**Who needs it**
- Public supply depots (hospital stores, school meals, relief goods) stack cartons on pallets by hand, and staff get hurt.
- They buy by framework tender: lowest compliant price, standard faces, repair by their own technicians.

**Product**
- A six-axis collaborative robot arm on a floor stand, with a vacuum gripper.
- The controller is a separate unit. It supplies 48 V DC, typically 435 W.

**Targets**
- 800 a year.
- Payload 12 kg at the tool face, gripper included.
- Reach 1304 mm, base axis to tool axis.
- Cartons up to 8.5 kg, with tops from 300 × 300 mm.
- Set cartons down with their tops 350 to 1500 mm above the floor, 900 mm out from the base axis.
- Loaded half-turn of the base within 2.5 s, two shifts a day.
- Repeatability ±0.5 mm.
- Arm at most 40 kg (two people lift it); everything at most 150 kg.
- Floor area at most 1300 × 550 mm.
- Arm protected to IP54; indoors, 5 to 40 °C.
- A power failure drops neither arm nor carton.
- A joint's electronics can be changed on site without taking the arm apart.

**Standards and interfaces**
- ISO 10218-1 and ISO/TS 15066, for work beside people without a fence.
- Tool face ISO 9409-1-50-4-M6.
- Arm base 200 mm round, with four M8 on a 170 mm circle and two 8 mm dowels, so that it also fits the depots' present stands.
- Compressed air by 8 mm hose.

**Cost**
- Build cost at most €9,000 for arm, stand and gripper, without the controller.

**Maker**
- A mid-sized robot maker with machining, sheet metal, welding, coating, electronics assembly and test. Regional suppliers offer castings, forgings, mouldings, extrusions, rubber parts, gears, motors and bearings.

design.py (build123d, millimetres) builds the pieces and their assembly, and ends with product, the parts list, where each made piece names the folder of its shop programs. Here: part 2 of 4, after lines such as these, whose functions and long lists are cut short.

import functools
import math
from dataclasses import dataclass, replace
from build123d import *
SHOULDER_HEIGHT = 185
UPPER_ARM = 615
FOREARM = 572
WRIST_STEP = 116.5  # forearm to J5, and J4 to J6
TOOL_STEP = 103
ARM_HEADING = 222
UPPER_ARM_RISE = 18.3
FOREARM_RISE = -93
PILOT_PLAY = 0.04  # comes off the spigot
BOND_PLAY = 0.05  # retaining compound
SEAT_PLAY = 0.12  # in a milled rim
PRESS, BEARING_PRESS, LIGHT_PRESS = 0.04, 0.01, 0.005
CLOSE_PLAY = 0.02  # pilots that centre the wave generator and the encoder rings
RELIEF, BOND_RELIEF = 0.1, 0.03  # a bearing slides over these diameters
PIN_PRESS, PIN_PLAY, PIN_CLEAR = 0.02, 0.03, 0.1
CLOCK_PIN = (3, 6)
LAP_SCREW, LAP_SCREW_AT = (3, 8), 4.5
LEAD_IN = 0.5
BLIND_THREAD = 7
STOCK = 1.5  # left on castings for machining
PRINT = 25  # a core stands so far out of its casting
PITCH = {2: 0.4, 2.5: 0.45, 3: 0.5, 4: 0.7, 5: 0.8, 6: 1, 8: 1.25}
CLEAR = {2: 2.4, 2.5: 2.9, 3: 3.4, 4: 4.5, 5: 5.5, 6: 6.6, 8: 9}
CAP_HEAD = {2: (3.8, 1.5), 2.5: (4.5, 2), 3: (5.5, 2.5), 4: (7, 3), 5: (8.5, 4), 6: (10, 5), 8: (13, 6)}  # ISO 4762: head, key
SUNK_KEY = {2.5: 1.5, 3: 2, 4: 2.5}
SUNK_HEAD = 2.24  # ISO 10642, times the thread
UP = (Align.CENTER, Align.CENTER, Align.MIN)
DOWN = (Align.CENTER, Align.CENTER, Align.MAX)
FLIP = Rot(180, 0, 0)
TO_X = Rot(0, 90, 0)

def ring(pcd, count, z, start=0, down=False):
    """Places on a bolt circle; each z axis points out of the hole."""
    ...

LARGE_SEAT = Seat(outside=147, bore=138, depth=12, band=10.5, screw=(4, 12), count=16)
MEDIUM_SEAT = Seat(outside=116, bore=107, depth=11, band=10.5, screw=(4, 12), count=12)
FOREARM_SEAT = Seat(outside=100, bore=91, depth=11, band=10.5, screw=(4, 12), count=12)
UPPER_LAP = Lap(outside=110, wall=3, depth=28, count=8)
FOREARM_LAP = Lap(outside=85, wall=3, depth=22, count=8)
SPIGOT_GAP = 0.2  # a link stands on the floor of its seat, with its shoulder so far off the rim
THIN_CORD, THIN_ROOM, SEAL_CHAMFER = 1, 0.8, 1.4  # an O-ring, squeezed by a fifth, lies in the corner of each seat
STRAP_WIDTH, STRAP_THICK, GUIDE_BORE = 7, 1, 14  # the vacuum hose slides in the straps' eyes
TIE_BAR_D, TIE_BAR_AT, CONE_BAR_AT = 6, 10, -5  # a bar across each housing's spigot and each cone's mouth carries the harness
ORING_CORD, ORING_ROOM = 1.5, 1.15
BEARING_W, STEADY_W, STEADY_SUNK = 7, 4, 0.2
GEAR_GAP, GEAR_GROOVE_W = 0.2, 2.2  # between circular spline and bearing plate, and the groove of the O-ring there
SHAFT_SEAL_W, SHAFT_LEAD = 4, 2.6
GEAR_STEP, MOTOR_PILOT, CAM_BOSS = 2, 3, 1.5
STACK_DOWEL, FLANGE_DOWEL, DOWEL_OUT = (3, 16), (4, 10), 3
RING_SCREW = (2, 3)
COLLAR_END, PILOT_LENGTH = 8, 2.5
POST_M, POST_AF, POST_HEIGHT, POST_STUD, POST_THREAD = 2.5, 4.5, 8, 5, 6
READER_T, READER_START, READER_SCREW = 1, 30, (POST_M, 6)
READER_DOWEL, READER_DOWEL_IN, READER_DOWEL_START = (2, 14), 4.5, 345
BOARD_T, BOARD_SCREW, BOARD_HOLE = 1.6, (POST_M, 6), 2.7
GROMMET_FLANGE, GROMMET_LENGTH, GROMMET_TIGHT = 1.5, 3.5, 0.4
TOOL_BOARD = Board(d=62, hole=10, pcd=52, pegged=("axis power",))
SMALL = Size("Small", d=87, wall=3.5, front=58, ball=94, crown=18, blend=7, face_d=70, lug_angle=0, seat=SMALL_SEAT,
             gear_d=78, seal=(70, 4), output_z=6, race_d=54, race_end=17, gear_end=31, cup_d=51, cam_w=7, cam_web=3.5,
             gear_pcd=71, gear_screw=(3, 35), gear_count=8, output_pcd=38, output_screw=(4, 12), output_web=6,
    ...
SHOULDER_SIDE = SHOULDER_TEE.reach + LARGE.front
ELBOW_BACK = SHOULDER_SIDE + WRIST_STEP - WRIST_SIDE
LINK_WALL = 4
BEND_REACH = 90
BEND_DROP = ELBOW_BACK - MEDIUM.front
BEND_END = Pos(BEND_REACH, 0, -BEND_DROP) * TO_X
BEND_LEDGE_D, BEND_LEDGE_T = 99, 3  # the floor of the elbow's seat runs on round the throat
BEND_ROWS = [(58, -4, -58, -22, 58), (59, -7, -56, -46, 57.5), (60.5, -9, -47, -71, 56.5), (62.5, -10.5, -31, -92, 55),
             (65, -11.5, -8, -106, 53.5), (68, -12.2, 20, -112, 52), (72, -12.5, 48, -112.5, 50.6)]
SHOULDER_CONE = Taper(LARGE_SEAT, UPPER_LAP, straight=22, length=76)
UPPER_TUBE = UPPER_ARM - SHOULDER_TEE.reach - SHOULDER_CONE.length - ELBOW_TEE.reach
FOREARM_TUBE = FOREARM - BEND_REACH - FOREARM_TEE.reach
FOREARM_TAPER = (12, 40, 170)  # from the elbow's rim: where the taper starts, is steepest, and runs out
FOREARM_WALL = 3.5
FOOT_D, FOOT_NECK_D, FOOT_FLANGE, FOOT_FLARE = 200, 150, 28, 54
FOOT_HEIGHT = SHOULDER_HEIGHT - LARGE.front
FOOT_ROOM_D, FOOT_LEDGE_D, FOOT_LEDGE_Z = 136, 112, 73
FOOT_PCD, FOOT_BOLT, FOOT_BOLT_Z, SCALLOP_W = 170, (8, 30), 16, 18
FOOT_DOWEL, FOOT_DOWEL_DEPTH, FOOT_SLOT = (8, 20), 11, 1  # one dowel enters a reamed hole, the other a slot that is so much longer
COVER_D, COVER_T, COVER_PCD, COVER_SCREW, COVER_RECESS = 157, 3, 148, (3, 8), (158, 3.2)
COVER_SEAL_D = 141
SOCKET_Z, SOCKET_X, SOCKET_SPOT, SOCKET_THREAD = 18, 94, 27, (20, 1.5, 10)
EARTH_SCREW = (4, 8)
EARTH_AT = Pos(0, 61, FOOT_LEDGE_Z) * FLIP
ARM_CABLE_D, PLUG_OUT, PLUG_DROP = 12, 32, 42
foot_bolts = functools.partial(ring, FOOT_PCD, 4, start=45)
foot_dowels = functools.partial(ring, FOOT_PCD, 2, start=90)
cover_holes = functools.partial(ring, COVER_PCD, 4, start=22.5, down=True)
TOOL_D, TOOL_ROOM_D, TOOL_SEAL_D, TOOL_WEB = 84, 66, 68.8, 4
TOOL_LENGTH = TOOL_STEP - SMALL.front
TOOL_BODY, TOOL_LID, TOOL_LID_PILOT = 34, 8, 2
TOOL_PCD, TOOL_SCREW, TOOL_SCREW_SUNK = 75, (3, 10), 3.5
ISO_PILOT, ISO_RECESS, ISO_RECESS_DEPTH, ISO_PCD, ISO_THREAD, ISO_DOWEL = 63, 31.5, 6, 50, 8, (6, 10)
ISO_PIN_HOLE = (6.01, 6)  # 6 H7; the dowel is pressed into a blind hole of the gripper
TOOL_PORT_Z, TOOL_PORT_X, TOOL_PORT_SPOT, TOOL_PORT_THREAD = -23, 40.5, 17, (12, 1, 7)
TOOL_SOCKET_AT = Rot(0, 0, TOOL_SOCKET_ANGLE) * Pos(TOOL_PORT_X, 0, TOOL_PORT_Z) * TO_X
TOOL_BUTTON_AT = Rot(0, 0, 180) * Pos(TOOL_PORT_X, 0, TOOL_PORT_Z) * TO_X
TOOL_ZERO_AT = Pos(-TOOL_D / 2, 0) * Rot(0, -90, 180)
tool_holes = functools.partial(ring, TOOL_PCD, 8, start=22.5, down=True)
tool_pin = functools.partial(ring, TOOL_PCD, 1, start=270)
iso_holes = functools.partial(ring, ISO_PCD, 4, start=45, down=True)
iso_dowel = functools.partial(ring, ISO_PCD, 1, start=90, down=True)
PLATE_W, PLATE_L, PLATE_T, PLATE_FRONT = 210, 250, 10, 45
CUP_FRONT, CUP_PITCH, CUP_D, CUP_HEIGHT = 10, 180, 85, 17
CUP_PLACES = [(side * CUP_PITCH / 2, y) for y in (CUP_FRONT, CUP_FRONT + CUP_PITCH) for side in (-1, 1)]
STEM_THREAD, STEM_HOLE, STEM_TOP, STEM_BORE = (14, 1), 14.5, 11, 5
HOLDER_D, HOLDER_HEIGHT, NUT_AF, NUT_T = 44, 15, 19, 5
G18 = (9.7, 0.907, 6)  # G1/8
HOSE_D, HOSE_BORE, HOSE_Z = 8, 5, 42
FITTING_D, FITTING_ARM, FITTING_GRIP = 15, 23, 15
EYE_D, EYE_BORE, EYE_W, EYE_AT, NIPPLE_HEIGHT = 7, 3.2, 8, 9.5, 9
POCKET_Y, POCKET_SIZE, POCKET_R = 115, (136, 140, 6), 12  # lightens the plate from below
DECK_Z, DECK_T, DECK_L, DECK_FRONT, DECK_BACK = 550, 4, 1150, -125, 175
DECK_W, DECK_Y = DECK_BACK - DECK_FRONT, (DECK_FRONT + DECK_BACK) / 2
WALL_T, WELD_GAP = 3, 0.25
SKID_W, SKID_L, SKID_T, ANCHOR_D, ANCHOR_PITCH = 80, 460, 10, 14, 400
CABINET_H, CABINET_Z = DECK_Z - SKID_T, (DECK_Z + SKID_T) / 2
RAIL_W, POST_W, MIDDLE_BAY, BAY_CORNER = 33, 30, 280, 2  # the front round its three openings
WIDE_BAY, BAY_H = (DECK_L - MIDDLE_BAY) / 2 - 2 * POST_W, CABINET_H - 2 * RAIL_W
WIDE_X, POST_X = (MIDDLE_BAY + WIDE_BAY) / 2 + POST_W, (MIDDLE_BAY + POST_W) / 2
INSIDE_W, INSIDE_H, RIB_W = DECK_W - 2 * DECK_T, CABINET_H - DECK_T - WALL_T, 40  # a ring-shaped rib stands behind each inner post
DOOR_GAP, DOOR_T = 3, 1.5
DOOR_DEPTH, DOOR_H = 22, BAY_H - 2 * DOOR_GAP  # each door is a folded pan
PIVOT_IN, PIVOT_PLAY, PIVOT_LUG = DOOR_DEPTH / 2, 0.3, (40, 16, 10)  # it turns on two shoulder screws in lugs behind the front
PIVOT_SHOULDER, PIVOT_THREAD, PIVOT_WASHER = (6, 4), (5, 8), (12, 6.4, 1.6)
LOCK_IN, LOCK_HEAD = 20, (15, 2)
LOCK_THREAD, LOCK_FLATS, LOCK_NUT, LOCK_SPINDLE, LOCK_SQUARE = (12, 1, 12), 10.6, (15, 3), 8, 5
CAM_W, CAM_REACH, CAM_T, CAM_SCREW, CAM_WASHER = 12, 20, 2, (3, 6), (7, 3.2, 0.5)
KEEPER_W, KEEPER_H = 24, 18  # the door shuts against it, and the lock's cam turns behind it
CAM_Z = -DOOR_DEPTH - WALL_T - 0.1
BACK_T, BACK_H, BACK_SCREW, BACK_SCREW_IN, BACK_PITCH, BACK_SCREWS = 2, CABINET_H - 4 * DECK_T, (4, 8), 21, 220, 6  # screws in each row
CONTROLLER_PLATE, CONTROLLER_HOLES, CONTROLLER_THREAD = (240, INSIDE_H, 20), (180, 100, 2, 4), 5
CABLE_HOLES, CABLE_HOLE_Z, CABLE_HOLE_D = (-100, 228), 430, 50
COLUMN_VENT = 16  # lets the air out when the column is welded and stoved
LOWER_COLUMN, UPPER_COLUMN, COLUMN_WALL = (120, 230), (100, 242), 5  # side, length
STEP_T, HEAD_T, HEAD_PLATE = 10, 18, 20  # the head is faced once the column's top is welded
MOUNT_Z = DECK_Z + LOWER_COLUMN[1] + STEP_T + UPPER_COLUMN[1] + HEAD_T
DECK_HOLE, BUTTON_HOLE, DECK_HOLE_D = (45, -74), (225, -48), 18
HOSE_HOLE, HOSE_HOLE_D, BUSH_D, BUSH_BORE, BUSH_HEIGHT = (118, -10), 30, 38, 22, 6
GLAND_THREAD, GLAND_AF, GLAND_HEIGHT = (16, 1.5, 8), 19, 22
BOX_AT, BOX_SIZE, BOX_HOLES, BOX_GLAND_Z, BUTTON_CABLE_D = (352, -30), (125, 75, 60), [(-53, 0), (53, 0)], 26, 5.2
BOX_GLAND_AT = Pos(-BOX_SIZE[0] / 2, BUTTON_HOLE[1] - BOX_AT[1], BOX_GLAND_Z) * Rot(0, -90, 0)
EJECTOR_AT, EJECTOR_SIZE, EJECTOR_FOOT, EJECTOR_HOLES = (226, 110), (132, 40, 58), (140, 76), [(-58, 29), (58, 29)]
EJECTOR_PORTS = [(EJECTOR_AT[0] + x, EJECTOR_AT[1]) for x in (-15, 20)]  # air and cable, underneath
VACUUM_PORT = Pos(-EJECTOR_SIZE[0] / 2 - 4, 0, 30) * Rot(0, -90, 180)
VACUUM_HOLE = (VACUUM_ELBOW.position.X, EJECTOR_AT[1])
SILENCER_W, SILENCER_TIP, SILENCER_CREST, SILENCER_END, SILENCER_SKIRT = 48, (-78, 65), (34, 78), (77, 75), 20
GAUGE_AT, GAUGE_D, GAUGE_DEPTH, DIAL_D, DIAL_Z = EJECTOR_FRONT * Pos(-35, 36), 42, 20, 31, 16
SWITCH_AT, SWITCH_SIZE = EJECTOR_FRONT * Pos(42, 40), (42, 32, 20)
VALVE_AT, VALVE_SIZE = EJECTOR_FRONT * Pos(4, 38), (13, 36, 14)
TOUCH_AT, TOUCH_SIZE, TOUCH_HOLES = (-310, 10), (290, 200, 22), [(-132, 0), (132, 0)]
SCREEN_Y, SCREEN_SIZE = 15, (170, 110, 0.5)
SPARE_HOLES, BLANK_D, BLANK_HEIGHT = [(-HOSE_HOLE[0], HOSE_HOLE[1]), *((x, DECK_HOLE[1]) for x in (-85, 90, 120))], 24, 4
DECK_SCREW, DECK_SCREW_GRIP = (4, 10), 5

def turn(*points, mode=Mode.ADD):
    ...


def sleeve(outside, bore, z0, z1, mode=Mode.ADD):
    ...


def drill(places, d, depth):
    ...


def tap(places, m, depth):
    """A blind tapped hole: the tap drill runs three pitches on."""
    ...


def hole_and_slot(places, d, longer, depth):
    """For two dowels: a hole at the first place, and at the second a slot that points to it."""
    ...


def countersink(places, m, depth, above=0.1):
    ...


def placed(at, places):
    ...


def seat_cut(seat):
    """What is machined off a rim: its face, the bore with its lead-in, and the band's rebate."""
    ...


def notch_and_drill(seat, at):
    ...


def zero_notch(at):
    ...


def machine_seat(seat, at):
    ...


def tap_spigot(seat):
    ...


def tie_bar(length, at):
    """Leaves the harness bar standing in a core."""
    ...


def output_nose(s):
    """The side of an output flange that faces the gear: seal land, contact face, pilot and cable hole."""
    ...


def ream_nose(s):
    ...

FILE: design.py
def stack_thread(s):
    return s.stack_screw[1] - s.plate_t - s.flange_t + 2


def make_circular_spline(s):
    outside, teeth_z = s.gear_d - PILOT_PLAY, s.gear_end - s.cam_w
    with BuildPart() as spline:
        turn((s.spline_pilot, s.race_end), (outside, s.race_end, 0.3), (outside, s.spline_z, 1), (s.spline_pilot, s.spline_z),
             (s.spline_pilot, s.gear_end, 0.3), (s.cup_d + 0.2, s.gear_end), (s.cup_d + 0.2, teeth_z), (s.spline_pilot, teeth_z))
        sleeve(s.gear_oring + 2 * GEAR_GROOVE_W, s.gear_oring, s.gear_groove_z, s.gear_end, mode=Mode.SUBTRACT)
        drill(s.gear_holes(s.race_end), CLEAR[s.gear_screw[0]], s.gear_end)
        drill(s.stack_holes(s.spline_z), s.stack_screw[0], stack_thread(s))
        drill(s.stack_dowel(s.ledge_z + DOWEL_OUT), STACK_DOWEL[0] - PIN_PRESS, STACK_DOWEL[1])
    return spline.part


def make_wave_generator(s):
    # the oval cam in its thin ball bearing is drawn round, and the splines without teeth
    outside, z, lip, seat = s.cup_d - 1.4, s.gear_end - s.cam_w, s.steady[1] - 2, s.steady[1] - LIGHT_PRESS
    with BuildPart() as cam:
        turn((lip, z - CAM_BOSS), (s.hub[0], z - CAM_BOSS), (s.hub[0], z), (outside, z, 0.3), (outside, s.gear_end, 0.3), (s.hub[0], s.gear_end, LEAD_IN),
             (s.hub[0], s.hub_z), (seat, s.hub_z, 0.3), (seat, s.steady_z), (lip, s.steady_z))
        for face_z in (z, s.gear_end - 1):
            sleeve(outside - 3, outside * 0.8, face_z, face_z + 1, mode=Mode.SUBTRACT)
        drill(s.cam_holes(s.hub_z), s.cam_screw[0], s.cam_web + CAM_BOSS)
    return cam.part


def make_stator(s):
    outside, bore, _, winding = s.stator
    low, high = s.stack_z - winding, s.stack_end + winding
    with BuildPart() as stator:
        sleeve(outside, bore, s.stack_z, s.stack_end)
        turn((bore + 1.5, low, -1), (s.winding_d, low, -1), (s.winding_d, high, -1), (bore + 1.5, high, -1))
    return stator.part


def make_rotor(s):
    bore = s.shaft_d - BOND_RELIEF + BOND_PLAY
    with BuildPart() as rotor:
        sleeve(s.stator[1] - 1.2, bore, s.stack_z, s.stack_end)
        if s.nest:
            sleeve(s.bearing_d + 5, 0, s.stack_z, s.stack_z + s.nest, mode=Mode.SUBTRACT)
        sleeve(s.ring_split - 0.3, bore, s.bore_clip_z, s.rear_bearing_z)
    return rotor.part


def make_bearing_inner(s):
    with BuildPart() as inner:
        turn((s.shaft_d, 0, 0.3), (s.ring_split, 0), (s.ring_split, BEARING_W), (s.shaft_d, BEARING_W, 0.3))
    return inner.part


def make_bearing_outer(s):
    with BuildPart() as outer:
        turn((s.ring_split + 0.1, 0), (s.bearing_d, 0, 0.3), (s.bearing_d, BEARING_W, 0.3), (s.ring_split + 0.1, BEARING_W))
    return outer.part


def make_lip_seal(bore, outside, width, lip):
    # drawn as fitted: free, the case is 0.3 larger and the lip 1 smaller
    with BuildPart() as seal:
        turn((bore + 1, 0), (outside, 0, 0.3), (outside, width, 0.3), (outside - 2, width), (outside - 2, 1), (bore + 2.6, 1),
             (bore + 2, lip), (bore, lip), (bore, lip - 0.8))
    return seal.part


def make_output_seal(s):
    return make_lip_seal(s.seal[0], s.seal_d, s.seal[1], s.seal[1] / 2)


def make_shaft_seal(s):
    return make_lip_seal(s.land_d, s.bearing_d, SHAFT_SEAL_W, SHAFT_SEAL_W - 0.5)


def make_washer(outside, bore, thick):
    with BuildPart() as washer:
        sleeve(outside, bore, 0, thick)
    return washer.part


def make_steady_inner(s):
    return make_washer(sum(s.steady) / 2, s.steady[0], STEADY_W)


def make_steady_outer(s):
    """Its rubbing seals keep the gear's grease from the gap between the two shafts, and so from brake and encoders."""
    return make_washer(s.steady[1], sum(s.steady) / 2 + 0.1, STEADY_W)


def make_snap_ring(outside, bore, thick, gap):
    with BuildPart() as clip:
        sleeve(outside, bore, 0, thick)
        with Locations((outside / 2, 0)):
            Box(outside / 2, gap, thick, align=UP, mode=Mode.SUBTRACT)
    return clip.part


def make_circlip(s):
    groove, thick, width = s.clip
    return make_snap_ring(groove + 2 * width, groove, thick, 3)


def make_bore_clip(s):
    groove, thick, width = s.bore_clip
    return make_snap_ring(groove, groove - 2 * width, thick, 8)


def brake_posts(s):
    return s.reader_posts(s.brake_end) + s.board.posts(s.brake_end)


def make_brake(s):
    """Magnet, springs, armature and end plate."""
    (outside, length, grip), bore, recess_z = s.brake, s.shaft_d + 7, s.brake_z + PILOT_LENGTH + 0.3
    with BuildPart() as brake:
        turn((bore, recess_z), (s.brake_pilot, recess_z), (s.brake_pilot, s.brake_z, LEAD_IN), (outside, s.brake_z, LEAD_IN),
             (outside, s.brake_end, LEAD_IN), (bore, s.brake_end))
        sleeve(s.reader_pcd - 6, 0, s.brake_end - 4.7, s.brake_end - 2.3, mode=Mode.SUBTRACT)
        sleeve(outside, outside - 1.5, s.brake_end - 4.7, s.brake_end - 2.3, mode=Mode.SUBTRACT)
        drill(s.brake_holes(s.brake_end), CLEAR[s.brake_screw[0]], length)
        drill(s.brake_holes(s.brake_end), CAP_HEAD[s.brake_screw[0]][0] + 0.6, length - grip)
        drill(brake_posts(s), POST_M, POST_THREAD)
        drill(s.reader_dowels(s.brake_end), READER_DOWEL[0] - PIN_PRESS, READER_DOWEL_IN)
    return brake.part


def make_brake_disc(s):
    with BuildPart() as disc:
        sleeve(s.reader_pcd - 8, 0, s.brake_end - 4.5, s.brake_end - 2.5)
        sleeve(s.shaft_d + 5, 0, s.brake_z + s.brake[1] / 2, s.brake_end)
        with BuildSketch(Plane.XY.offset(s.brake_z)):
            Circle((s.shaft_d + BOND_PLAY) / 2)
            Rectangle(s.flats + BOND_PLAY, s.bearing_d, mode=Mode.INTERSECT)
        extrude(amount=s.brake[1], mode=Mode.SUBTRACT)
    return disc.part


def make_motor_ring(s):
    """The motor's magnetic ring stands round the output's, so that one reader sees both. Two set screws hold it, and it keeps the brake's hub on."""
    bore, inside, outside, z = s.shaft_tip + CLOSE_PLAY, s.ring_hub + 11, s.ring_hub + 19, s.brake_end + 0.5
    with BuildPart() as encoder:
        turn((bore, z, 0.3), (outside, z), (outside, s.track_z), (inside, s.track_z), (inside, s.shaft_end), (bore, s.shaft_end))
        drill(s.motor_ring_screws(outside / 2), RING_SCREW[0], outside / 2 + 1)
    return encoder.part


def make_output_ring(s):
    """Its hub, with two set screws, stands up through the reader; its lip keeps the cable sleeve in."""
    bore, lip, outside, z, top = s.hollow[1] + CLOSE_PLAY, s.hollow[2] - 1.6, s.ring_hub + 10, s.shaft_end + 0.6, s.hollow_end + 0.8
    with BuildPart() as encoder:
        turn((bore, z, 0.3), (outside, z), (outside, s.track_z), (s.ring_hub, s.track_z), (s.ring_hub, top), (lip, top), (lip, s.hollow_end),
             (bore, s.hollow_end))
        drill(s.output_ring_screws(), RING_SCREW[0], RING_SCREW[1] + 0.5)
    return encoder.part


def reader_edge(s):
    return s.board.notch - 3.5


def make_reader(s):
    """Stands on two dowels and three posts of its own; the drive board's spacers pass clear of it."""
    with BuildPart() as reader:
        sleeve(s.reader_d, s.ring_hub + 1, s.reader_z, s.reader_z + READER_T)
        split(bisect_by=Plane.XZ.offset(-reader_edge(s)))
        with Locations((s.ring_hub / 2 + 3, 0, s.reader_z), (s.ring_hub / 2 + 7.5, 0, s.reader_z)):
            Box(4, 5, 0.4, align=DOWN)
        with Locations((0, reader_edge(s) - 2, s.reader_z + READER_T)):
            Box(7, 4, 1.5, align=UP)
        drill(s.reader_posts(s.reader_z + READER_T), BOARD_HOLE, READER_T)
        if s.board.pcd < s.reader_d:
            with BuildSketch(Plane.XY.offset(s.reader_z)):
                with PolarLocations(s.reader_d / 2, 3, s.board.post_start):
                    SlotCenterToCenter(s.reader_d - s.board.pcd, POST_AF + 2)
            extrude(amount=READER_T, mode=Mode.SUBTRACT)
        hole_and_slot(s.reader_dowels(s.reader_z + READER_T), READER_DOWEL[0] + PIN_PLAY, 0.5, READER_T)
    return reader.part


def make_standoff(height):
    with BuildPart() as post:
        with BuildSketch():
            RegularPolygon(POST_AF / 2, 6, major_radius=False)
        extrude(amount=height)
        Cylinder(POST_M / 2, POST_STUD, align=DOWN)
        drill([Pos(0, 0, height)], POST_M, POST_THREAD)
    return post.part


def make_grommet(hole, bundle, length=GROMMET_LENGTH):
    """Grips the wires at its flange, and flares to line the rest of the hole."""
    body = hole + GROMMET_TIGHT
    with BuildPart() as grommet:
        turn((bundle, -2.5), (min(hole - 2, bundle + length), -length), (body, -length, LEAD_IN), (body, 0), (hole + 3, 0),
             (hole + 3, GROMMET_FLANGE, LEAD_IN), (bundle, GROMMET_FLANGE))
    return grommet.part


def make_oring(bore, cord=ORING_CORD):
    with BuildPart() as oring:
        Torus((bore + cord) / 2, cord / 2)
    return oring.part


@functools.cache
def make_cap_screw(m, length):
    head, key = CAP_HEAD[m]
    with BuildPart() as screw:
        turn((0, -length), (m, -length, 0.6 * PITCH[m]), (m, 0), (head, 0), (head, m, m / 12), (0, m))
        with BuildSketch(Plane.XY.offset(m)):
            RegularPolygon(key / 2, 6, major_radius=False)
        extrude(amount=-0.55 * m, mode=Mode.SUBTRACT)
    return screw.part


@functools.cache
def make_sunk_screw(m, length):
    with BuildPart() as screw:
        turn((0, -length), (m, -length, m / 10), (m, -(SUNK_HEAD - 1) * m / 2), (SUNK_HEAD * m, 0), (0, 0))
        with BuildSketch():
            RegularPolygon(SUNK_KEY[m] / 2, 6, major_radius=False)
        extrude(amount=-0.44 * m, mode=Mode.SUBTRACT)
    return screw.part


def make_set_screw(m, length):
    with BuildPart() as screw:
        turn((0, -length), (m, -length, 0.6 * PITCH[m]), (m, 0), (0, 0))
        with BuildSketch():
            RegularPolygon(0.45 * m / 2, 6, major_radius=False)
        extrude(amount=-0.4 * length, mode=Mode.SUBTRACT)
    return screw.part


def make_dowel(d, length):
    with BuildPart() as dowel:
        turn((0, 0), (d, 0, d / 10), (d, length, d / 10), (0, length))
    return dowel.part


# ================================================================ links
def spigot_outline(seat):
    """Radius and z along a link's spigot and its half of the band's rebate."""
    spigot = (seat.bore - SEAT_PLAY) / 2
    return [(0, -seat.depth), (spigot - SEAL_CHAMFER, -seat.depth), (spigot, SEAL_CHAMFER - seat.depth), (spigot, SPIGOT_GAP),
            (seat.rebate / 2, SPIGOT_GAP), (seat.rebate / 2, seat.band)]


@functools.cache
def cone_skin(cone):
    """The turned outside of a cone: spigot, band rebate, an S-shaped taper and the tube's spigot."""
    seat, lap, top = cone.seat, cone.lap, cone.length + cone.lap.depth
    middle = ((seat.outside + lap.outside) / 4, (cone.straight + cone.length) / 2)
    with BuildPart() as skin:
        with BuildSketch(Plane.XZ):
            with BuildLine():
                ends = Polyline((lap.outside / 2, cone.length), (lap.spigot / 2, cone.length), (lap.spigot / 2, top - 1), (lap.spigot / 2 - 1, top),
                                (0, top), *spigot_outline(seat), (seat.outside / 2, seat.band + 0.5), (seat.outside / 2, cone.straight))
                TangentArc(ends @ 1, middle, tangent=(0, 1))
                TangentArc(ends @ 0, middle, tangent=(0, -1))
            make_face()
        revolve(axis=Axis.Z)
    return skin.part


@functools.cache
def cone_room(cone):
    seat, lap = cone.seat, cone.lap
    wide, low, high = seat.outside - 2 * LINK_WALL, -seat.depth - PRINT, cone.length + lap.depth + PRINT
    quarter = (cone.length - cone.straight) / 4
    with BuildPart() as room:
        turn((0, low), (seat.spigot_bore, low), (seat.spigot_bore, 1, -3), (wide, seat.band + 3, -3), (wide, cone.straight + quarter - 3, -12),
             (lap.inside, cone.length - quarter + 3, -12), (lap.inside, high), (0, high))
        tie_bar(seat.outside, Pos(0, 0, CONE_BAR_AT))
    return room.part


def make_cone(cone):
    with BuildPart() as taper:
        add(cone_skin(cone))
        add(cone_room(cone), mode=Mode.SUBTRACT)
        tap_spigot(cone.seat)
        drill(placed(Pos(0, 0, cone.length), cone.lap.screws()), LAP_SCREW[0], LAP_SCREW[1] + 1)
    return taper.part


def make_shoulder_cone():
    return make_cone(SHOULDER_CONE)


def forearm_body(root, tip, wall=0):
    """The forearm's taper, or with a wall the room in it, between two outlines (radius, z) that start on the axis."""
    wide, slim = FOREARM_SEAT.outside / 2 - wall, FOREARM_LAP.outside / 2 - wall
    start, steepest, end = FOREARM_TAPER
    turning = (wide + (slim - wide) * (steepest - start) / (end - start), steepest)
    with BuildPart() as body:
        with BuildSketch(Plane.XZ):
            with BuildLine():
                ends = Polyline((slim, end), *tip[::-1], *root, (wide, start))
                TangentArc(ends @ 1, turning, tangent=(0, 1))
                TangentArc(ends @ 0, turning, tangent=(0, -1))
            make_face()
        revolve(axis=Axis.Z)
    return body.part


@functools.cache
def forearm_room():
    seat, low, high, lap_z = FOREARM_SEAT, -FOREARM_SEAT.depth - PRINT, FOREARM_TUBE + PRINT, FOREARM_TUBE - FOREARM_LAP.socket
    mouth, wide, slim, lap = seat.spigot_bore / 2, seat.outside / 2 - FOREARM_WALL, FOREARM_LAP.outside / 2 - FOREARM_WALL, FOREARM_LAP.bore / 2 - STOCK
    body = forearm_body([(0, low), (mouth, low), (mouth, 0), (wide - 1, seat.band - 3)], [(0, high), (lap, high), (lap, lap_z - 4), (slim, lap_z - 12)],
                        FOREARM_WALL)
    with BuildPart() as room:
        add(body)
        tie_bar(seat.outside, Pos(0, 0, CONE_BAR_AT))
    return room.part


def make_forearm_tube():
    """One casting from the elbow's band to the wrist's strap."""
    seat, lap = FOREARM_SEAT, FOREARM_LAP
    skin = forearm_body([*spigot_outline(seat), (seat.outside / 2, seat.band)], [(0, FOREARM_TUBE), (lap.outside / 2, FOREARM_TUBE)])
    with BuildPart() as tube:
        add(skin)
        add(forearm_room(), mode=Mode.SUBTRACT)
        turn((0, FOREARM_TUBE - lap.socket), (lap.bore, FOREARM_TUBE - lap.socket), (lap.bore, FOREARM_TUBE - LEAD_IN),
             (lap.bore + 2 * LEAD_IN, FOREARM_TUBE), (0, FOREARM_TUBE), mode=Mode.SUBTRACT)
        tap_spigot(seat)
        countersink(tip_screws(lap, FOREARM_TUBE), LAP_SCREW[0], lap.wall + 1)
    return tube.part


@functools.cache
def bend_body(wall=0):
    """The elbow bend's outside, or with a wall the room in it. It runs on straight past both rims."""
    r0, r1 = MEDIUM_SEAT.outside / 2, FOREARM_SEAT.outside / 2
    rim = (MEDIUM_SEAT.outside - MEDIUM_SEAT.stop) / 2 if wall else 0
    rows = [((r0, z, -r0, z, r0), rim) for z in (PRINT, PRINT / 2, 2)] + [(row, wall) for row in BEND_ROWS]
    rows += [((x, r1 - BEND_DROP, x, -r1 - BEND_DROP, r1), rim) for x in (BEND_REACH - 12, BEND_REACH, BEND_REACH + 12, BEND_REACH + PRINT)]
    with BuildPart() as body:
        for k, ((x0, z0, x1, z1, half), back_wall) in enumerate(rows):
            back_wall = rim if k == 3 else back_wall
            across = Vector(x0 - x1, 0, z0 - z1).normalized()
            throat, back = Vector(x0, 0, z0) - across * rim, Vector(x1, 0, z1) + across * back_wall
            with BuildSketch(Plane((throat + back) / 2, x_dir=across, z_dir=across.cross(Vector(0, 1, 0)))):
                Ellipse((throat - back).length / 2 + 0.01, min(half - back_wall, (throat - back).length / 2))
        loft()
    return body.part


@functools.cache
def bend_skin():
    with BuildPart() as skin:
        add(bend_body())
        split(bisect_by=Plane.XY.offset(STOCK), keep=Keep.BOTTOM)
        split(bisect_by=Plane.YZ.offset(BEND_REACH + STOCK), keep=Keep.BOTTOM)
    return skin.part


@functools.cache
def bend_room():
    under = -MEDIUM_SEAT.depth - BEND_LEDGE_T
    with BuildPart() as room:
        add(bend_body(LINK_WALL))
        turn((BEND_LEDGE_D, 2 * PRINT), (BEND_LEDGE_D, under), (MEDIUM_SEAT.outside, under - 1), (MEDIUM_SEAT.outside + 20, under + 3),
             (MEDIUM_SEAT.outside + 20, 2 * PRINT), mode=Mode.SUBTRACT)
    return room.part


def make_elbow_bend():
    with BuildPart() as bend:
        add(bend_skin())
        add(bend_room(), mode=Mode.SUBTRACT)
        machine_seat(MEDIUM_SEAT, Pos())
        machine_seat(FOREARM_SEAT, BEND_END)
    return bend.part


def tip_screws(lap, length):
    return placed(Pos(0, 0, length) * FLIP, lap.screws())


def upper_tube_screws():
    return tip_screws(UPPER_LAP, UPPER_TUBE) + UPPER_LAP.screws()


def make_upper_arm_tube():
    with BuildPart() as tube:
        sleeve(UPPER_LAP.outside, UPPER_LAP.bore, 0, UPPER_TUBE)
        countersink(upper_tube_screws(), LAP_SCREW[0], UPPER_LAP.wall + 1)
    return tube.part


STRAP_EYE = Pos(UPPER_LAP.outside / 2 + STRAP_THICK + GUIDE_BORE / 2 + 0.5, 0)


def make_strap(lap):
    """A buckled strap over a lap's screws. Those of the upper arm have an eye for the vacuum hose."""
    with BuildPart() as strap:
        with BuildSketch():
            Circle(lap.outside / 2 + STRAP_THICK)
            if lap is UPPER_LAP:
                with Locations(STRAP_EYE):
                    Circle(GUIDE_BORE / 2 + 2)
                    Circle(GUIDE_BORE / 2, mode=Mode.SUBTRACT)
            with Locations((-lap.outside / 2 - 2, 0)):
                RectangleRounded(5, 9, 1)
            Circle(lap.outside / 2, mode=Mode.SUBTRACT)
        extrude(amount=STRAP_WIDTH / 2, both=True)
    return strap.part


# ================================================================ foot
SOCKET_AT = Pos(SOCKET_X, 0, SOCKET_Z) * TO_X


@functools.cache
def foot_room():
    top = FOOT_HEIGHT - LARGE_SEAT.depth + STOCK
    with BuildPart() as room:
        turn((0, -PRINT), (FOOT_ROOM_D, -PRINT), (FOOT_ROOM_D, FOOT_LEDGE_Z, -2), (FOOT_LEDGE_D, FOOT_LEDGE_Z), (FOOT_LEDGE_D, top),
             (LARGE_SEAT.stop, top), (LARGE_SEAT.stop, FOOT_HEIGHT + PRINT), (0, FOOT_HEIGHT + PRINT))
    return room.part


@functools.cache
def foot_turned():
    band_z, seal_z = FOOT_HEIGHT - LARGE_SEAT.band, COVER_RECESS[1] + ORING_ROOM
    with BuildPart() as foot:
        turn((0, seal_z), (COVER_SEAL_D, seal_z), (COVER_SEAL_D, COVER_RECESS[1]), COVER_RECESS, (COVER_RECESS[0], 0),
             (FOOT_D, 0, 1), (FOOT_D, FOOT_FLANGE + 2, -8),
             (FOOT_NECK_D, FOOT_FLARE - 6, -12), (FOOT_NECK_D, band_z, 2), (LARGE_SEAT.rebate, band_z), (LARGE_SEAT.rebate, FOOT_HEIGHT),
             (0, FOOT_HEIGHT))
        add(Pos(0, 0, FOOT_HEIGHT) * seat_cut(LARGE_SEAT), mode=Mode.SUBTRACT)
    return foot.part


def make_foot():
    with BuildPart() as foot:
        add(foot_turned())
        add(foot_room(), mode=Mode.SUBTRACT)
        notch_and_drill(LARGE_SEAT, Pos(0, 0, FOOT_HEIGHT))
        with BuildSketch(Plane.XY.offset(FOOT_BOLT_Z)):
            with PolarLocations(FOOT_D / 2, 4, 45):
                SlotCenterToCenter(FOOT_D - FOOT_PCD, SCALLOP_W)
        extrude(amount=FOOT_FLARE, mode=Mode.SUBTRACT)
        drill(foot_bolts(FOOT_BOLT_Z), CLEAR[FOOT_BOLT[0]], FOOT_BOLT_Z)
        hole_and_slot(foot_dowels(FOOT_DOWEL_DEPTH), FOOT_DOWEL[0] + PIN_PLAY, FOOT_SLOT, FOOT_DOWEL_DEPTH)
        tap(cover_holes(COVER_RECESS[1]), COVER_SCREW[0], BLIND_THREAD)
        with Locations(SOCKET_AT):
            Cylinder(SOCKET_SPOT / 2, 10, align=UP, mode=Mode.SUBTRACT)
        drill([SOCKET_AT], SOCKET_THREAD[0], SOCKET_THREAD[2] + 3)
        drill([SOCKET_AT], SOCKET_THREAD[0] - SOCKET_THREAD[1], SOCKET_X - FOOT_ROOM_D / 2 + 2)
        drill([EARTH_AT], EARTH_SCREW[0], FOOT_HEIGHT - FOOT_LEDGE_Z)
    return foot.part


def make_foot_cover():
    with BuildPart() as cover:
        Cylinder(COVER_D / 2, COVER_T, align=UP)
        countersink(cover_holes(0), COVER_SCREW[0], COVER_T)
    return cover.part


def make_arm_socket():
    d, _, length = SOCKET_THREAD
    with BuildPart() as socket:
        turn((0, -length), (d, -length, 1), (d, 0), (25, 0), (25, 4), (23, 4), (23, 16), (0, 16))
    return socket.part


def make_arm_plug():
    """An angled M23 plug; its cable leaves along +x."""
    with BuildPart() as plug:
        turn((23, 7), (27, 7, 1), (27, 21, 1), (24, 21), (24, PLUG_OUT + 12, -8), (0, PLUG_OUT + 12), (0, 16), (23, 16))
        with Locations(Pos(0, 0, PLUG_OUT) * TO_X):
            Cylinder(10, PLUG_DROP - 12, align=UP)
            Cylinder(8, PLUG_DROP, align=UP)
    return plug.part

# ================================================================ tool end
def make_tool_housing():
    s = SMALL
    with BuildPart() as housing:
        turn((s.board.hole, -TOOL_WEB, LEAD_IN), (TOOL_ROOM_D, -TOOL_WEB, -2), (TOOL_ROOM_D, THIN_ROOM - TOOL_BODY),
             (TOOL_SEAL_D, THIN_ROOM - TOOL_BODY), (TOOL_SEAL_D, -TOOL_BODY), (TOOL_D, -TOOL_BODY, 0.3), (TOOL_D, 0, 1), *output_nose(s))
        drill(s.output_holes(-TOOL_WEB), CLEAR[s.output_screw[0]], TOOL_WEB + s.output_z)
        tap(TOOL_BOARD.posts(-TOOL_WEB, down=True), POST_M, POST_THREAD)
        tap(tool_holes(-TOOL_BODY), TOOL_SCREW[0], BLIND_THREAD)
        ream_nose(s)
        drill(tool_pin(-TOOL_BODY, down=True), CLOCK_PIN[0] - PIN_PRESS, CLOCK_PIN[1] - DOWEL_OUT)
        with Locations(TOOL_SOCKET_AT, TOOL_BUTTON_AT):
            Cylinder(TOOL_PORT_SPOT / 2, 3, align=UP, mode=Mode.SUBTRACT)
        drill([TOOL_SOCKET_AT, TOOL_BUTTON_AT], TOOL_PORT_THREAD[0], 10)
        zero_notch(TOOL_ZERO_AT)
    return housing.part


def make_tool_flange():
    """The face has the pattern of ISO 9409-1-50-4-M6."""
    face, step, top, pilot = -TOOL_LENGTH, -TOOL_BODY - TOOL_LID, TOOL_LID_PILOT - TOOL_BODY, TOOL_ROOM_D - PILOT_PLAY
    with BuildPart() as flange:
        turn((0, face + ISO_RECESS_DEPTH), (ISO_RECESS, face + ISO_RECESS_DEPTH), (ISO_RECESS, face, LEAD_IN), (ISO_PILOT, face, LEAD_IN),
             (ISO_PILOT, step), (TOOL_D, step, LEAD_IN), (TOOL_D, -TOOL_BODY, 0.3), (pilot, -TOOL_BODY), (pilot, top, LEAD_IN), (0, top))
        drill(tool_holes(step), CLEAR[TOOL_SCREW[0]], TOOL_LID)
        drill(tool_holes(step), 6, TOOL_SCREW_SUNK)
        tap(iso_holes(face), 6, ISO_THREAD)
        drill(iso_dowel(face), *ISO_PIN_HOLE)
        drill(tool_pin(-TOOL_BODY), CLOCK_PIN[0] + PIN_PLAY, DOWEL_OUT + 0.5)
    return flange.part


def make_tool_socket():
    d, _, length = TOOL_PORT_THREAD
    with BuildPart() as socket:
        turn((0, -length), (d, -length, LEAD_IN), (d, 0), (15, 0), (15, 3, LEAD_IN), (13.5, 3), (13.5, 9), (11, 9), (11, 3), (8, 3), (8, 8), (0, 8))
        drill(ring(5.8, 9, 8) + ring(2, 3, 8), 0.7, 4)
    return socket.part


def make_tool_button():
    d, _, length = TOOL_PORT_THREAD
    with BuildPart() as button:
        turn((0, -length), (d, -length, LEAD_IN), (d, 0), (14, 0), (14, 2, LEAD_IN), (10, 2), (10, 3, -0.6), (0, 3))
    return button.part


# ================================================================ gripper
def gripper_blank():
    with BuildPart() as blank:
        with BuildSketch():
            with Locations((0, PLATE_L / 2 - PLATE_FRONT)):
                RectangleRounded(PLATE_W, PLATE_L, 1)
            with Locations(*CUP_PLACES):
                Circle(STEM_HOLE / 2, mode=Mode.SUBTRACT)
        extrude(amount=-PLATE_T)
    return blank.part


def make_gripper_plate():
    with BuildPart() as plate:
        add(gripper_blank())
        drill(iso_holes(-PLATE_T), CLEAR[6], PLATE_T)
        drill(iso_dowel(0, down=False), ISO_DOWEL[0] - PIN_PRESS, ISO_DOWEL[1] / 2)
        with BuildSketch(Plane((0, POCKET_Y, -PLATE_T))):
            RectangleRounded(*POCKET_SIZE[:2], POCKET_R)
        extrude(amount=POCKET_SIZE[2], mode=Mode.SUBTRACT)
    return plate.part


HOLDER_TOP = -PLATE_T - NUT_T
HOLDER_END = HOLDER_TOP - HOLDER_HEIGHT


def make_cup_stem():
    port = STEM_TOP - G18[2] - 1.5
    with BuildPart() as stem:
        turn((STEM_BORE, HOLDER_END), (HOLDER_D, HOLDER_END), (HOLDER_D, HOLDER_TOP, 1), (STEM_THREAD[0], HOLDER_TOP),
             (STEM_THREAD[0], STEM_TOP, LEAD_IN), (G18[0], STEM_TOP), (G18[0], port), (STEM_BORE, port))
        with Locations((0, 0, HOLDER_END + 4)), GridLocations(HOLDER_D, 0, 2, 1):
            Box(6, HOLDER_D, HOLDER_HEIGHT, align=UP, mode=Mode.SUBTRACT)
    return stem.part


def make_suction_cup():
    top, lip = HOLDER_END, HOLDER_END - CUP_HEIGHT
    with BuildPart() as cup:
        turn((STEM_BORE, top), (HOLDER_D + 14, top, -3), (HOLDER_D + 18, top - 6), (CUP_D, lip + 5, -2), (CUP_D, lip), (CUP_D - 5, lip),
             (HOLDER_D, top - 9), (STEM_BORE, top - 9))
    return cup.part


def make_panel_nut(d, across, thick):
    with BuildPart() as nut:
        with BuildSketch():
            RegularPolygon(across / 2, 6, major_radius=False)
            Circle(d / 2, mode=Mode.SUBTRACT)
        extrude(amount=thick)
    return nut.part


@functools.cache
def push_in_port():
    """One arm of a push-in fitting, with its collar and release ring."""
    with BuildPart() as port:
        turn((0, 0), (FITTING_D - 2, 0), (FITTING_D - 2, 7), (FITTING_D, 9), (FITTING_D, FITTING_ARM - 4, LEAD_IN), (11, FITTING_ARM - 4),
             (11, FITTING_ARM - 2), (FITTING_D, FITTING_ARM - 2), (FITTING_D, FITTING_ARM, LEAD_IN), (0, FITTING_ARM))
    return port.part


def push_in_ports(turns):
    Sphere(FITTING_D / 2 - 0.3, rotation=(35, 35, 0))
    for way in turns:
        add(way * push_in_port())
    drill([way * Pos(0, 0, FITTING_ARM) for way in turns], HOSE_D, FITTING_GRIP)
    for way in turns:
        drill([way * Pos(0, 0, FITTING_ARM)], HOSE_BORE, FITTING_ARM - 2)
    Box(6, 6, 6, mode=Mode.SUBTRACT)


def mounting_eyes(*places):
    with Locations(*places):
        Cylinder(EYE_D / 2, EYE_W)
        Cylinder(EYE_BORE / 2, EYE_W, mode=Mode.SUBTRACT)


def make_air_nipple():
    """The threaded part, on which the elbow swivels."""
    seat = STEM_TOP - HOSE_Z
    with BuildPart() as nipple:
        turn((0, seat - G18[2]), (G18[0], seat - G18[2], LEAD_IN), (G18[0], seat), (11, seat), (11, seat + NIPPLE_HEIGHT), (0, seat + NIPPLE_HEIGHT))
        with BuildSketch(Plane.XY.offset(seat)):
            RegularPolygon(7, 6, major_radius=False)
        extrude(amount=7)
        drill([Pos()], HOSE_BORE, HOSE_Z)
    return nipple.part


def make_air_elbow():
    foot = STEM_TOP - HOSE_Z + NIPPLE_HEIGHT
    with BuildPart() as elbow:
        turn((0, foot), (14, foot, LEAD_IN), (14, -9), (12, -7), (12, 0), (0, 0))
        push_in_ports([TO_X])
        mounting_eyes(Pos(EYE_AT, 0, -EYE_AT) * Rot(90, 0, 0))
        drill([Pos()], HOSE_BORE, HOSE_Z)
    return elbow.part


def make_air_tee():
    with BuildPart() as tee:
        push_in_ports([TO_X, Rot(0, -90, 0), Rot(-90, 0, 0)])
        mounting_eyes(Pos(EYE_AT, EYE_AT), Pos(-EYE_AT, EYE_AT))
    return tee.part


# ================================================================ stand
def make_square_tube(side, wall, length):
    with BuildPart() as tube:
        with BuildSketch():
            RectangleRounded(side, side, 1.5 * wall)
            RectangleRounded(side - 2 * wall, side - 2 * wall, 0.5 * wall, mode=Mode.SUBTRACT)
        extrude(amount=length)
    return tube.part


def make_sheet(width, length, thick, corner=0, holes=()):
    """A flat plate with holes (x, y, diameter)."""
    with BuildPart() as sheet:
        with BuildSketch():
            RectangleRounded(width, length, corner) if corner else Rectangle(width, length)
            for x, y, d in holes:
                with Locations((x, y)):
                    Circle(d / 2, mode=Mode.SUBTRACT)
        extrude(amount=thick)
    return sheet.part


def deck_screws(z):
    units = ((BOX_AT, BOX_HOLES), (EJECTOR_AT, EJECTOR_HOLES), (TOUCH_AT, TOUCH_HOLES))
    return [Pos(x + dx, y + dy - DECK_Y, z) for (x, y), holes in units for dx, dy in holes]


def fold(edge, length, height, thick):
    """A flange, bent square on a radius of one thickness. At edge, x points out of the flange's outer face, y along it, and z the way the flange rises."""
    with BuildSketch(Plane(edge * Plane.XZ.location)) as section:
        with Locations((-2 * thick, 2 * thick)):
            Circle(2 * thick)
            Circle(thick, mode=Mode.SUBTRACT)
        Rectangle(2 * thick, 2 * thick, align=(Align.MAX, Align.MIN), mode=Mode.INTERSECT)
        with Locations((0, height)):
            Rectangle(thick, height - 2 * thick, align=Align.MAX)
    extrude(section.sketch, amount=length / 2, both=True)


def flat_between(thick, front, back, holes=()):
    """The level part of deck or floor, from so far behind the cabinet's front to so far before its back, with the column's hole."""
    side = LOWER_COLUMN[0] + 2 * WELD_GAP  # the column is clamped against its left and front edges
    with BuildSketch() as plan:
        with Locations((0, (front - back) / 2)):
            Rectangle(DECK_L, DECK_W - front - back)
        with Locations((WELD_GAP, WELD_GAP - DECK_Y)):
            RectangleRounded(side, side, 1.5 * COLUMN_WALL, mode=Mode.SUBTRACT)
        for x, y in holes:
            with Locations((x, y - DECK_Y)):
                Circle(DECK_HOLE_D / 2, mode=Mode.SUBTRACT)
    extrude(plan.sketch, amount=thick)


def deck_folded():
    with BuildPart() as deck:
        flat_between(DECK_T, 2 * DECK_T, 2 * DECK_T, (DECK_HOLE, BUTTON_HOLE, VACUUM_HOLE, TOUCH_AT, *EJECTOR_PORTS, *SPARE_HOLES))
        drill([Pos(*HOSE_HOLE) * Pos(0, -DECK_Y, DECK_T)], HOSE_HOLE_D, DECK_T)
        for side, height in ((-1, CABINET_H), (1, RAIL_W)):
            fold(Pos(0, side * DECK_W / 2, DECK_T) * Rot(0, 0, side * 90) * FLIP, DECK_L, height, DECK_T)
        with BuildSketch(Plane.XZ.offset(DECK_W / 2)):
            for door in DOORS:
                with Locations((door.x, DECK_T - CABINET_H / 2)):
                    RectangleRounded(door.bay, BAY_H, BAY_CORNER)
        extrude(amount=-DECK_T, mode=Mode.SUBTRACT)
    return deck.part


def back_screws(z, out=0):
    """One row, in the back lip of deck or floor."""
    return [Pos(0, DECK_W / 2 + out, z) * p * Rot(-90, 0, 0) for p in GridLocations(BACK_PITCH, 0, BACK_SCREWS, 1).local_locations]


def make_deck():
    with BuildPart() as deck:
        add(deck_folded())
        drill(back_screws(DECK_T - BACK_SCREW_IN), BACK_SCREW[0], DECK_T)
        drill(deck_screws(DECK_T), DECK_SCREW[0], DECK_T)
    return deck.part


def floor_folded():
    with BuildPart() as floor:
        flat_between(WALL_T, DECK_T, 2 * WALL_T)
        fold(Pos(0, DECK_W / 2) * Rot(0, 0, 90), DECK_L, RAIL_W, WALL_T)
    return floor.part


def make_cabinet_floor():
    with BuildPart() as floor:
        add(floor_folded())
        drill(back_screws(BACK_SCREW_IN), BACK_SCREW[0], WALL_T)
    return floor.part


def make_back_panel():
    screws = GridLocations(BACK_PITCH, CABINET_H - 2 * BACK_SCREW_IN, BACK_SCREWS, 2).local_locations
    holes = [(p.position.X, p.position.Y, CLEAR[BACK_SCREW[0]] + 0.5) for p in screws]
    return make_sheet(DECK_L, BACK_H, BACK_T, 3, holes + [(x, CABINET_Z - CABLE_HOLE_Z, CABLE_HOLE_D) for x in CABLE_HOLES])


def make_end_wall():
    return make_sheet(INSIDE_H, INSIDE_W, WALL_T, DECK_T + WELD_GAP)


def make_cabinet_rib():
    with BuildPart() as rib:
        add(make_end_wall())
        with BuildSketch():
            RectangleRounded(INSIDE_H - 2 * RIB_W, INSIDE_W - 2 * RIB_W, RIB_W)
        extrude(amount=WALL_T, mode=Mode.SUBTRACT)
    return rib.part


def controller_holes():
    return [p * FLIP for p in GridLocations(*CONTROLLER_HOLES).local_locations]


def controller_plate_folded():
    width, height, depth = CONTROLLER_PLATE
    with BuildPart() as plate:
        Box(width - 4 * WALL_T, height, WALL_T, align=UP)
        for edge in PolarLocations(width / 2, 2).local_locations:
            fold(edge, height, depth, WALL_T)
    return plate.part


def make_controller_plate():
    with BuildPart() as plate:
        add(controller_plate_folded())
        drill(controller_holes(), CONTROLLER_THREAD, WALL_T)
    return plate.part


@dataclass(frozen=True)
class Door:
    """Lies flush in a bay of the front. Its face is z = 0, and y points up. hand: 1 if it is hinged on the right, -1 on the left."""
    name: str
    number: int
    x: float
    bay: float
    hand: int
    piece = property(lambda s: f"{s.name.capitalize()} door")
    width = property(lambda s: s.bay - 2 * DOOR_GAP)
    at = property(lambda s: Pos(s.x, DECK_FRONT, CABINET_Z) * Rot(90, 0, 0))
    lock = property(lambda s: Pos(s.hand * (LOCK_IN - s.width / 2), DOOR_H / 2 - LOCK_IN))
    keeper = property(lambda s: s.lock * Pos(0, LOCK_IN + DOOR_GAP + 2 * WALL_T, -DOOR_DEPTH - WALL_T) * Rot(90, 0, -90))

    def pivots(self, out=0):
        """Below and above; each z axis points into the door."""
        return [Pos(self.hand * (self.width / 2 - PIVOT_IN), end * (DOOR_H / 2 + out), -PIVOT_IN) * Rot(end * 90, 0, 90 + end * 90) for end in (-1, 1)]

    def own(self, piece):
        return f"{piece}-{self.number}"

    def two(self, piece):
        return copies(piece, 2, 2 * self.number - 1)


DOORS = LEFT_DOOR, MIDDLE_DOOR, RIGHT_DOOR = [Door("left", 1, -WIDE_X, WIDE_BAY, 1), Door("middle", 2, 0, MIDDLE_BAY, -1), Door("right", 3, WIDE_X, WIDE_BAY, -1)]


def make_door(door):
    with BuildPart() as pan:
        Box(door.width - 4 * DOOR_T, DOOR_H - 4 * DOOR_T, DOOR_T, align=DOWN)
        for across, along, angle in ((door.width, DOOR_H, 0), (DOOR_H, door.width, 90)):
            for edge in PolarLocations(across / 2, 2, angle).local_locations:
                fold(edge * FLIP, along - 4 * DOOR_T, DOOR_DEPTH, DOOR_T)
        drill(door.pivots(-DOOR_T), PIVOT_SHOULDER[0] + PIVOT_PLAY, DOOR_T)
        with BuildSketch(door.lock):
            Circle((LOCK_THREAD[0] + PIVOT_PLAY) / 2)
            Rectangle(LOCK_FLATS + PIVOT_PLAY, LOCK_HEAD[0], mode=Mode.INTERSECT)
        extrude(amount=-DOOR_T, mode=Mode.SUBTRACT)
    return pan.part


def pivot_lug_blank():
    width, length, thick = PIVOT_LUG
    with BuildPart() as lug:
        with Locations((0, DECK_T - PIVOT_IN)):
            Box(width, length, thick, align=(Align.CENTER, Align.MIN, Align.MAX))
        fillet(lug.edges().filter_by(Axis.Z).group_by(Axis.Y)[-1], 4)
    return lug.part


def make_pivot_lug():
    with BuildPart() as lug:
        add(pivot_lug_blank())
        drill([Pos()], PIVOT_THREAD[0], PIVOT_LUG[2])
    return lug.part


def make_pivot_screw():
    (d, shoulder), (m, length) = PIVOT_SHOULDER, PIVOT_THREAD
    with BuildPart() as screw:
        turn((0, -length), (m, -length, LEAD_IN), (m, 0), (d, 0), (d, shoulder), (10, shoulder), (10, shoulder + 4.5, LEAD_IN), (0, shoulder + 4.5))
        with BuildSketch(Plane.XY.offset(shoulder + 4.5)):
            RegularPolygon(1.5, 6, major_radius=False)
        extrude(amount=-2.5, mode=Mode.SUBTRACT)
    return screw.part


def make_door_keeper():
    with BuildPart() as keeper:
        with Locations((-2 * WALL_T, 0)):
            Box(DOOR_DEPTH - DECK_T - WALL_T, KEEPER_W, WALL_T, align=(Align.MAX, Align.CENTER, Align.MIN))
        fold(Pos(), KEEPER_W, KEEPER_H, WALL_T)
    return keeper.part


def make_lock_barrel():
    (d, _, length), (head, height) = LOCK_THREAD, LOCK_HEAD
    with BuildPart() as barrel:
        turn((LOCK_SPINDLE + 0.1, -length), (d, -length, LEAD_IN), (d, 0), (head, 0), (head, height, 1), (LOCK_SPINDLE + 0.1, height))
        with GridLocations(LOCK_FLATS + 2, 0, 2, 1):
            Box(2, d, length, align=DOWN, mode=Mode.SUBTRACT)
    return barrel.part


CAM_SCREW_AT = Pos(0, 0, CAM_Z - CAM_T) * FLIP


def make_lock_spindle():
    with BuildPart() as spindle:
        sleeve(LOCK_SPINDLE, 0, CAM_Z, LOCK_HEAD[1])
        with Locations((0, 0, CAM_Z)):
            Box(LOCK_SQUARE, LOCK_SQUARE, CAM_T - 0.2, align=DOWN)
        with Locations((0, 0, LOCK_HEAD[1])):
            Box(1.6, 6, 4, align=DOWN, mode=Mode.SUBTRACT)  # for the key
        drill([CAM_SCREW_AT], CAM_SCREW[0], BLIND_THREAD)
    return spindle.part


def make_lock_cam():
    with BuildPart() as cam:
        with BuildSketch(Plane.XY.offset(CAM_Z)):
            with Locations((0, (CAM_REACH - CAM_W / 2) / 2)):
                SlotOverall(CAM_REACH + CAM_W / 2, CAM_W, rotation=90)
            Rectangle(LOCK_SQUARE + 0.1, LOCK_SQUARE + 0.1, mode=Mode.SUBTRACT)
        extrude(amount=-CAM_T)
    return cam.part


def make_button_screw(m, length):
    with BuildPart() as screw:
        turn((0, -length), (m, -length, 0.12 * m), (m, 0), (1.9 * m, 0), (1.9 * m, 0.08 * m), (1.72 * m, 0.22 * m), (0.78 * m, 0.55 * m), (0, 0.55 * m))
        with BuildSketch(Plane.XY.offset(0.55 * m)):
            RegularPolygon(SUNK_KEY[m] / 2, 6, major_radius=False)
        extrude(amount=-0.33 * m, mode=Mode.SUBTRACT)
    return screw.part


def make_gland(bore):
    d, _, length = GLAND_THREAD
    with BuildPart() as gland:
        turn((0, -length), (d, -length, 1), (d, 6), (GLAND_AF - 0.5, 6), (GLAND_AF - 0.5, GLAND_HEIGHT, -4), (0, GLAND_HEIGHT))
        for z, height in ((0, 4), (6, 9)):
            with BuildSketch(Plane.XY.offset(z)):
                RegularPolygon(GLAND_AF / 2, 6, major_radius=False)
            extrude(amount=height)
        drill([Pos(0, 0, GLAND_HEIGHT)], bore, GLAND_HEIGHT + length)
    return gland.part


def make_skid():
    return make_sheet(SKID_W, SKID_L, SKID_T, 10, [(0, side * ANCHOR_PITCH / 2, ANCHOR_D) for side in (-1, 1)])


def make_column_step():
    return make_sheet(LOWER_COLUMN[0], LOWER_COLUMN[0], STEP_T, 1.5 * COLUMN_WALL, [(0, 0, COLUMN_VENT)])


def column_head_blank():
    return make_washer(FOOT_D, COLUMN_VENT, HEAD_PLATE)


def make_column_head():
    with BuildPart() as head:
        add(column_head_blank())
        split(bisect_by=Plane.XY.offset(HEAD_T), keep=Keep.BOTTOM)
        drill(foot_bolts(HEAD_T), FOOT_BOLT[0], HEAD_T)
        drill(foot_dowels(HEAD_T), FOOT_DOWEL[0] - PIN_PRESS, HEAD_T)
    return head.part


def deck_unit(size, holes):
    """The body of a bought unit, with wells for two screws."""
    with BuildSketch() as plan:
        RectangleRounded(size[0], size[1], 5)
    extrude(plan.sketch, amount=size[2])
    wells = [Pos(x, y, size[2]) for x, y in holes]
    drill(wells, CLEAR[DECK_SCREW[0]], size[2])
    drill(wells, 9, size[2] - DECK_SCREW_GRIP)


def make_button_box():
    with BuildPart() as box:
        deck_unit(BOX_SIZE, BOX_HOLES)
        drill([BOX_GLAND_AT], GLAND_THREAD[0], GLAND_THREAD[2] + 1)
    return box.part


def make_touch_panel():
    with BuildPart() as panel:
        deck_unit(TOUCH_SIZE, TOUCH_HOLES)
        fillet(panel.faces().sort_by(Axis.Z)[-1].outer_wire().edges(), 4)
        with Locations((0, SCREEN_Y, TOUCH_SIZE[2])):
            Box(*SCREEN_SIZE, align=DOWN, mode=Mode.SUBTRACT)
    return panel.part


def make_blanking_plug():
    body = DECK_HOLE_D + GROMMET_TIGHT
    with BuildPart() as plug:
        turn((0, -DECK_T), (body, -DECK_T, LEAD_IN), (body, 0), (BLANK_D, 0), (BLANK_D, BLANK_HEIGHT, -3), (0, BLANK_HEIGHT))
    return plug.part


def make_hose_bush():
    """The vacuum hose slides in and out of the cabinet through its rounded mouths."""
    body, end = HOSE_HOLE_D + 0.1, -2 * DECK_T
    with BuildPart() as bush:
        turn((BUSH_BORE, end, -3), (body, end, LEAD_IN), (body, 0), (BUSH_D, 0), (BUSH_D, BUSH_HEIGHT, -2.5), (BUSH_BORE, BUSH_HEIGHT, -5))
    return bush.part


def make_push_button():
    with BuildPart() as button:
        turn((0, 0), (36, 0), (36, 4, 1), (30, 4), (30, 12, 1), (24, 12), (24, 14, -1), (0, 14))
    return button.part


def make_ejector():
    """The nozzle block on its foot, with the vacuum port at its left end and two pilot valves in front."""
    length, width, height = EJECTOR_SIZE
    with BuildPart() as ejector:
        with BuildSketch():
            RectangleRounded(*EJECTOR_FOOT, 10)
        extrude(amount=DECK_SCREW_GRIP)
        with BuildSketch():
            RectangleRounded(length, width, 8)
        extrude(amount=height)
        fillet(ejector.faces().filter_by(Plane.XY).sort_by(Axis.Z)[1].inner_wires()[0].edges(), 3)
        with Locations(VACUUM_PORT):
            Cylinder(10, 6, align=DOWN)
        with BuildSketch(VALVE_AT):
            with GridLocations(VALVE_SIZE[0] + 1, 0, 2, 1):
                RectangleRounded(*VALVE_SIZE[:2], 2.5)
        extrude(amount=VALVE_SIZE[2])
        with Locations(VALVE_AT * Pos(0, 10, VALVE_SIZE[2])), GridLocations(VALVE_SIZE[0] + 1, 0, 2, 1):
            Cylinder(3, 2, align=UP)  # manual overrides
        drill([VACUUM_PORT], G18[0], G18[2] + 1.5)
        drill([Pos(x, y, DECK_SCREW_GRIP) for x, y in EJECTOR_HOLES], CLEAR[DECK_SCREW[0]], DECK_SCREW_GRIP)
    return ejector.part


def make_silencer():
    """The arched exhaust hood lies along the nozzle block and turns down over its right end, where the air leaves by five slots."""
    (length, _, height), (end, _) = EJECTOR_SIZE, SILENCER_END
    with BuildPart() as hood:
        with BuildSketch(Plane.XZ):
            with BuildLine():
                Polyline(SILENCER_TIP, (SILENCER_TIP[0], height), (length / 2, height), (length / 2, SILENCER_SKIRT), (end, SILENCER_SKIRT), SILENCER_END)
                ThreePointArc(SILENCER_TIP, SILENCER_CREST, SILENCER_END)
            make_face()
            fillet(vertices().sort_by_distance((*SILENCER_END, 0))[0], 26)
        extrude(amount=SILENCER_W / 2, both=True)
        flanks = [edge for face in hood.faces().filter_by(Plane.XZ) for edge in face.edges()]
        fillet([edge for edge in flanks if edge.geom_type == GeomType.CIRCLE or edge.center().X > end - 1], 5)
        with Locations(Pos(end, 0, SILENCER_SKIRT + 16) * TO_X), GridLocations(5, 0, 5, 1):
            Box(2, SILENCER_W - 18, 4, align=DOWN, mode=Mode.SUBTRACT)
    return hood.part


def make_vacuum_gauge():
    with BuildPart() as case:
        turn((0, 0), (GAUGE_D, 0, -3), (GAUGE_D, GAUGE_DEPTH, -2), (DIAL_D, GAUGE_DEPTH, 1), (DIAL_D, DIAL_Z), (0, DIAL_Z))
    return case.part


def make_gauge_dial():
    """From 0 to -100 kPa in steps of 10; its hand is drawn as one with it."""
    with BuildPart() as dial:
        Cylinder(DIAL_D / 2, 1, align=UP)
        with Locations((0, 0, 1)):
            with PolarLocations(DIAL_D / 2 - 3, 11, -45, 270, endpoint=True):
                Box(3.5, 0.6, 0.3, align=DOWN, mode=Mode.SUBTRACT)
            Cylinder(2, 1.2, align=UP)
            Box(10, 1, 0.8, rotation=(0, 0, -45), align=(Align.MIN, Align.CENTER, Align.MIN))
    return dial.part


def make_vacuum_switch():
    width, height, depth = SWITCH_SIZE
    with BuildPart() as switch:
        with BuildSketch():
            RectangleRounded(width, height, 4)
        extrude(amount=depth)
        fillet(switch.edges().group_by(Axis.Z)[-1], 2)
        with BuildSketch(Plane((8, 3, depth))):
            RectangleRounded(18, 14, 1.5)
        extrude(amount=-0.6, mode=Mode.SUBTRACT)  # display
        with Locations((-10, 3, depth)):
            Cylinder(4.5, 3, align=UP)  # set-point knob
        with Locations((8, -9, depth)), GridLocations(10, 0, 2, 1):
            Cylinder(2, 1, align=UP)  # keys
    return switch.part


# ================================================================ where everything stands
def frame(origin, z, x):
    return Plane(origin=origin, x_dir=x, z_dir=z).location


def point(at, x=0, y=0, z=0):
    return (at * Pos(x, y, z)).position


def way(at, x=0, y=0, z=1):
    return point(at, x, y, z) - at.position


def raised(angle):
    return OUTWARD * math.cos(math.radians(angle)) + VERTICAL * math.sin(math.radians(angle))


VERTICAL = Vector(0, 0, 1)
OUTWARD = Vector(1, 0, 0).rotate(Axis.Z, ARM_HEADING)
SIDEWAYS = VERTICAL.cross(OUTWARD)
ALONG_UPPER, ALONG_FORE = raised(UPPER_ARM_RISE), raised(FOREARM_RISE)
SHOULDER = Vector(0, 0, MOUNT_Z + SHOULDER_HEIGHT)
ELBOW = SHOULDER + SIDEWAYS * SHOULDER_SIDE + ALONG_UPPER * UPPER_ARM
WRIST_1 = ELBOW - SIDEWAYS * ELBOW_BACK + ALONG_FORE * FOREARM
WRIST_2 = WRIST_1 + SIDEWAYS * WRIST_STEP
WRIST_3 = WRIST_2 + OUTWARD * WRIST_STEP
GRIPPER_AT = Pos(WRIST_3 - VERTICAL * TOOL_STEP)
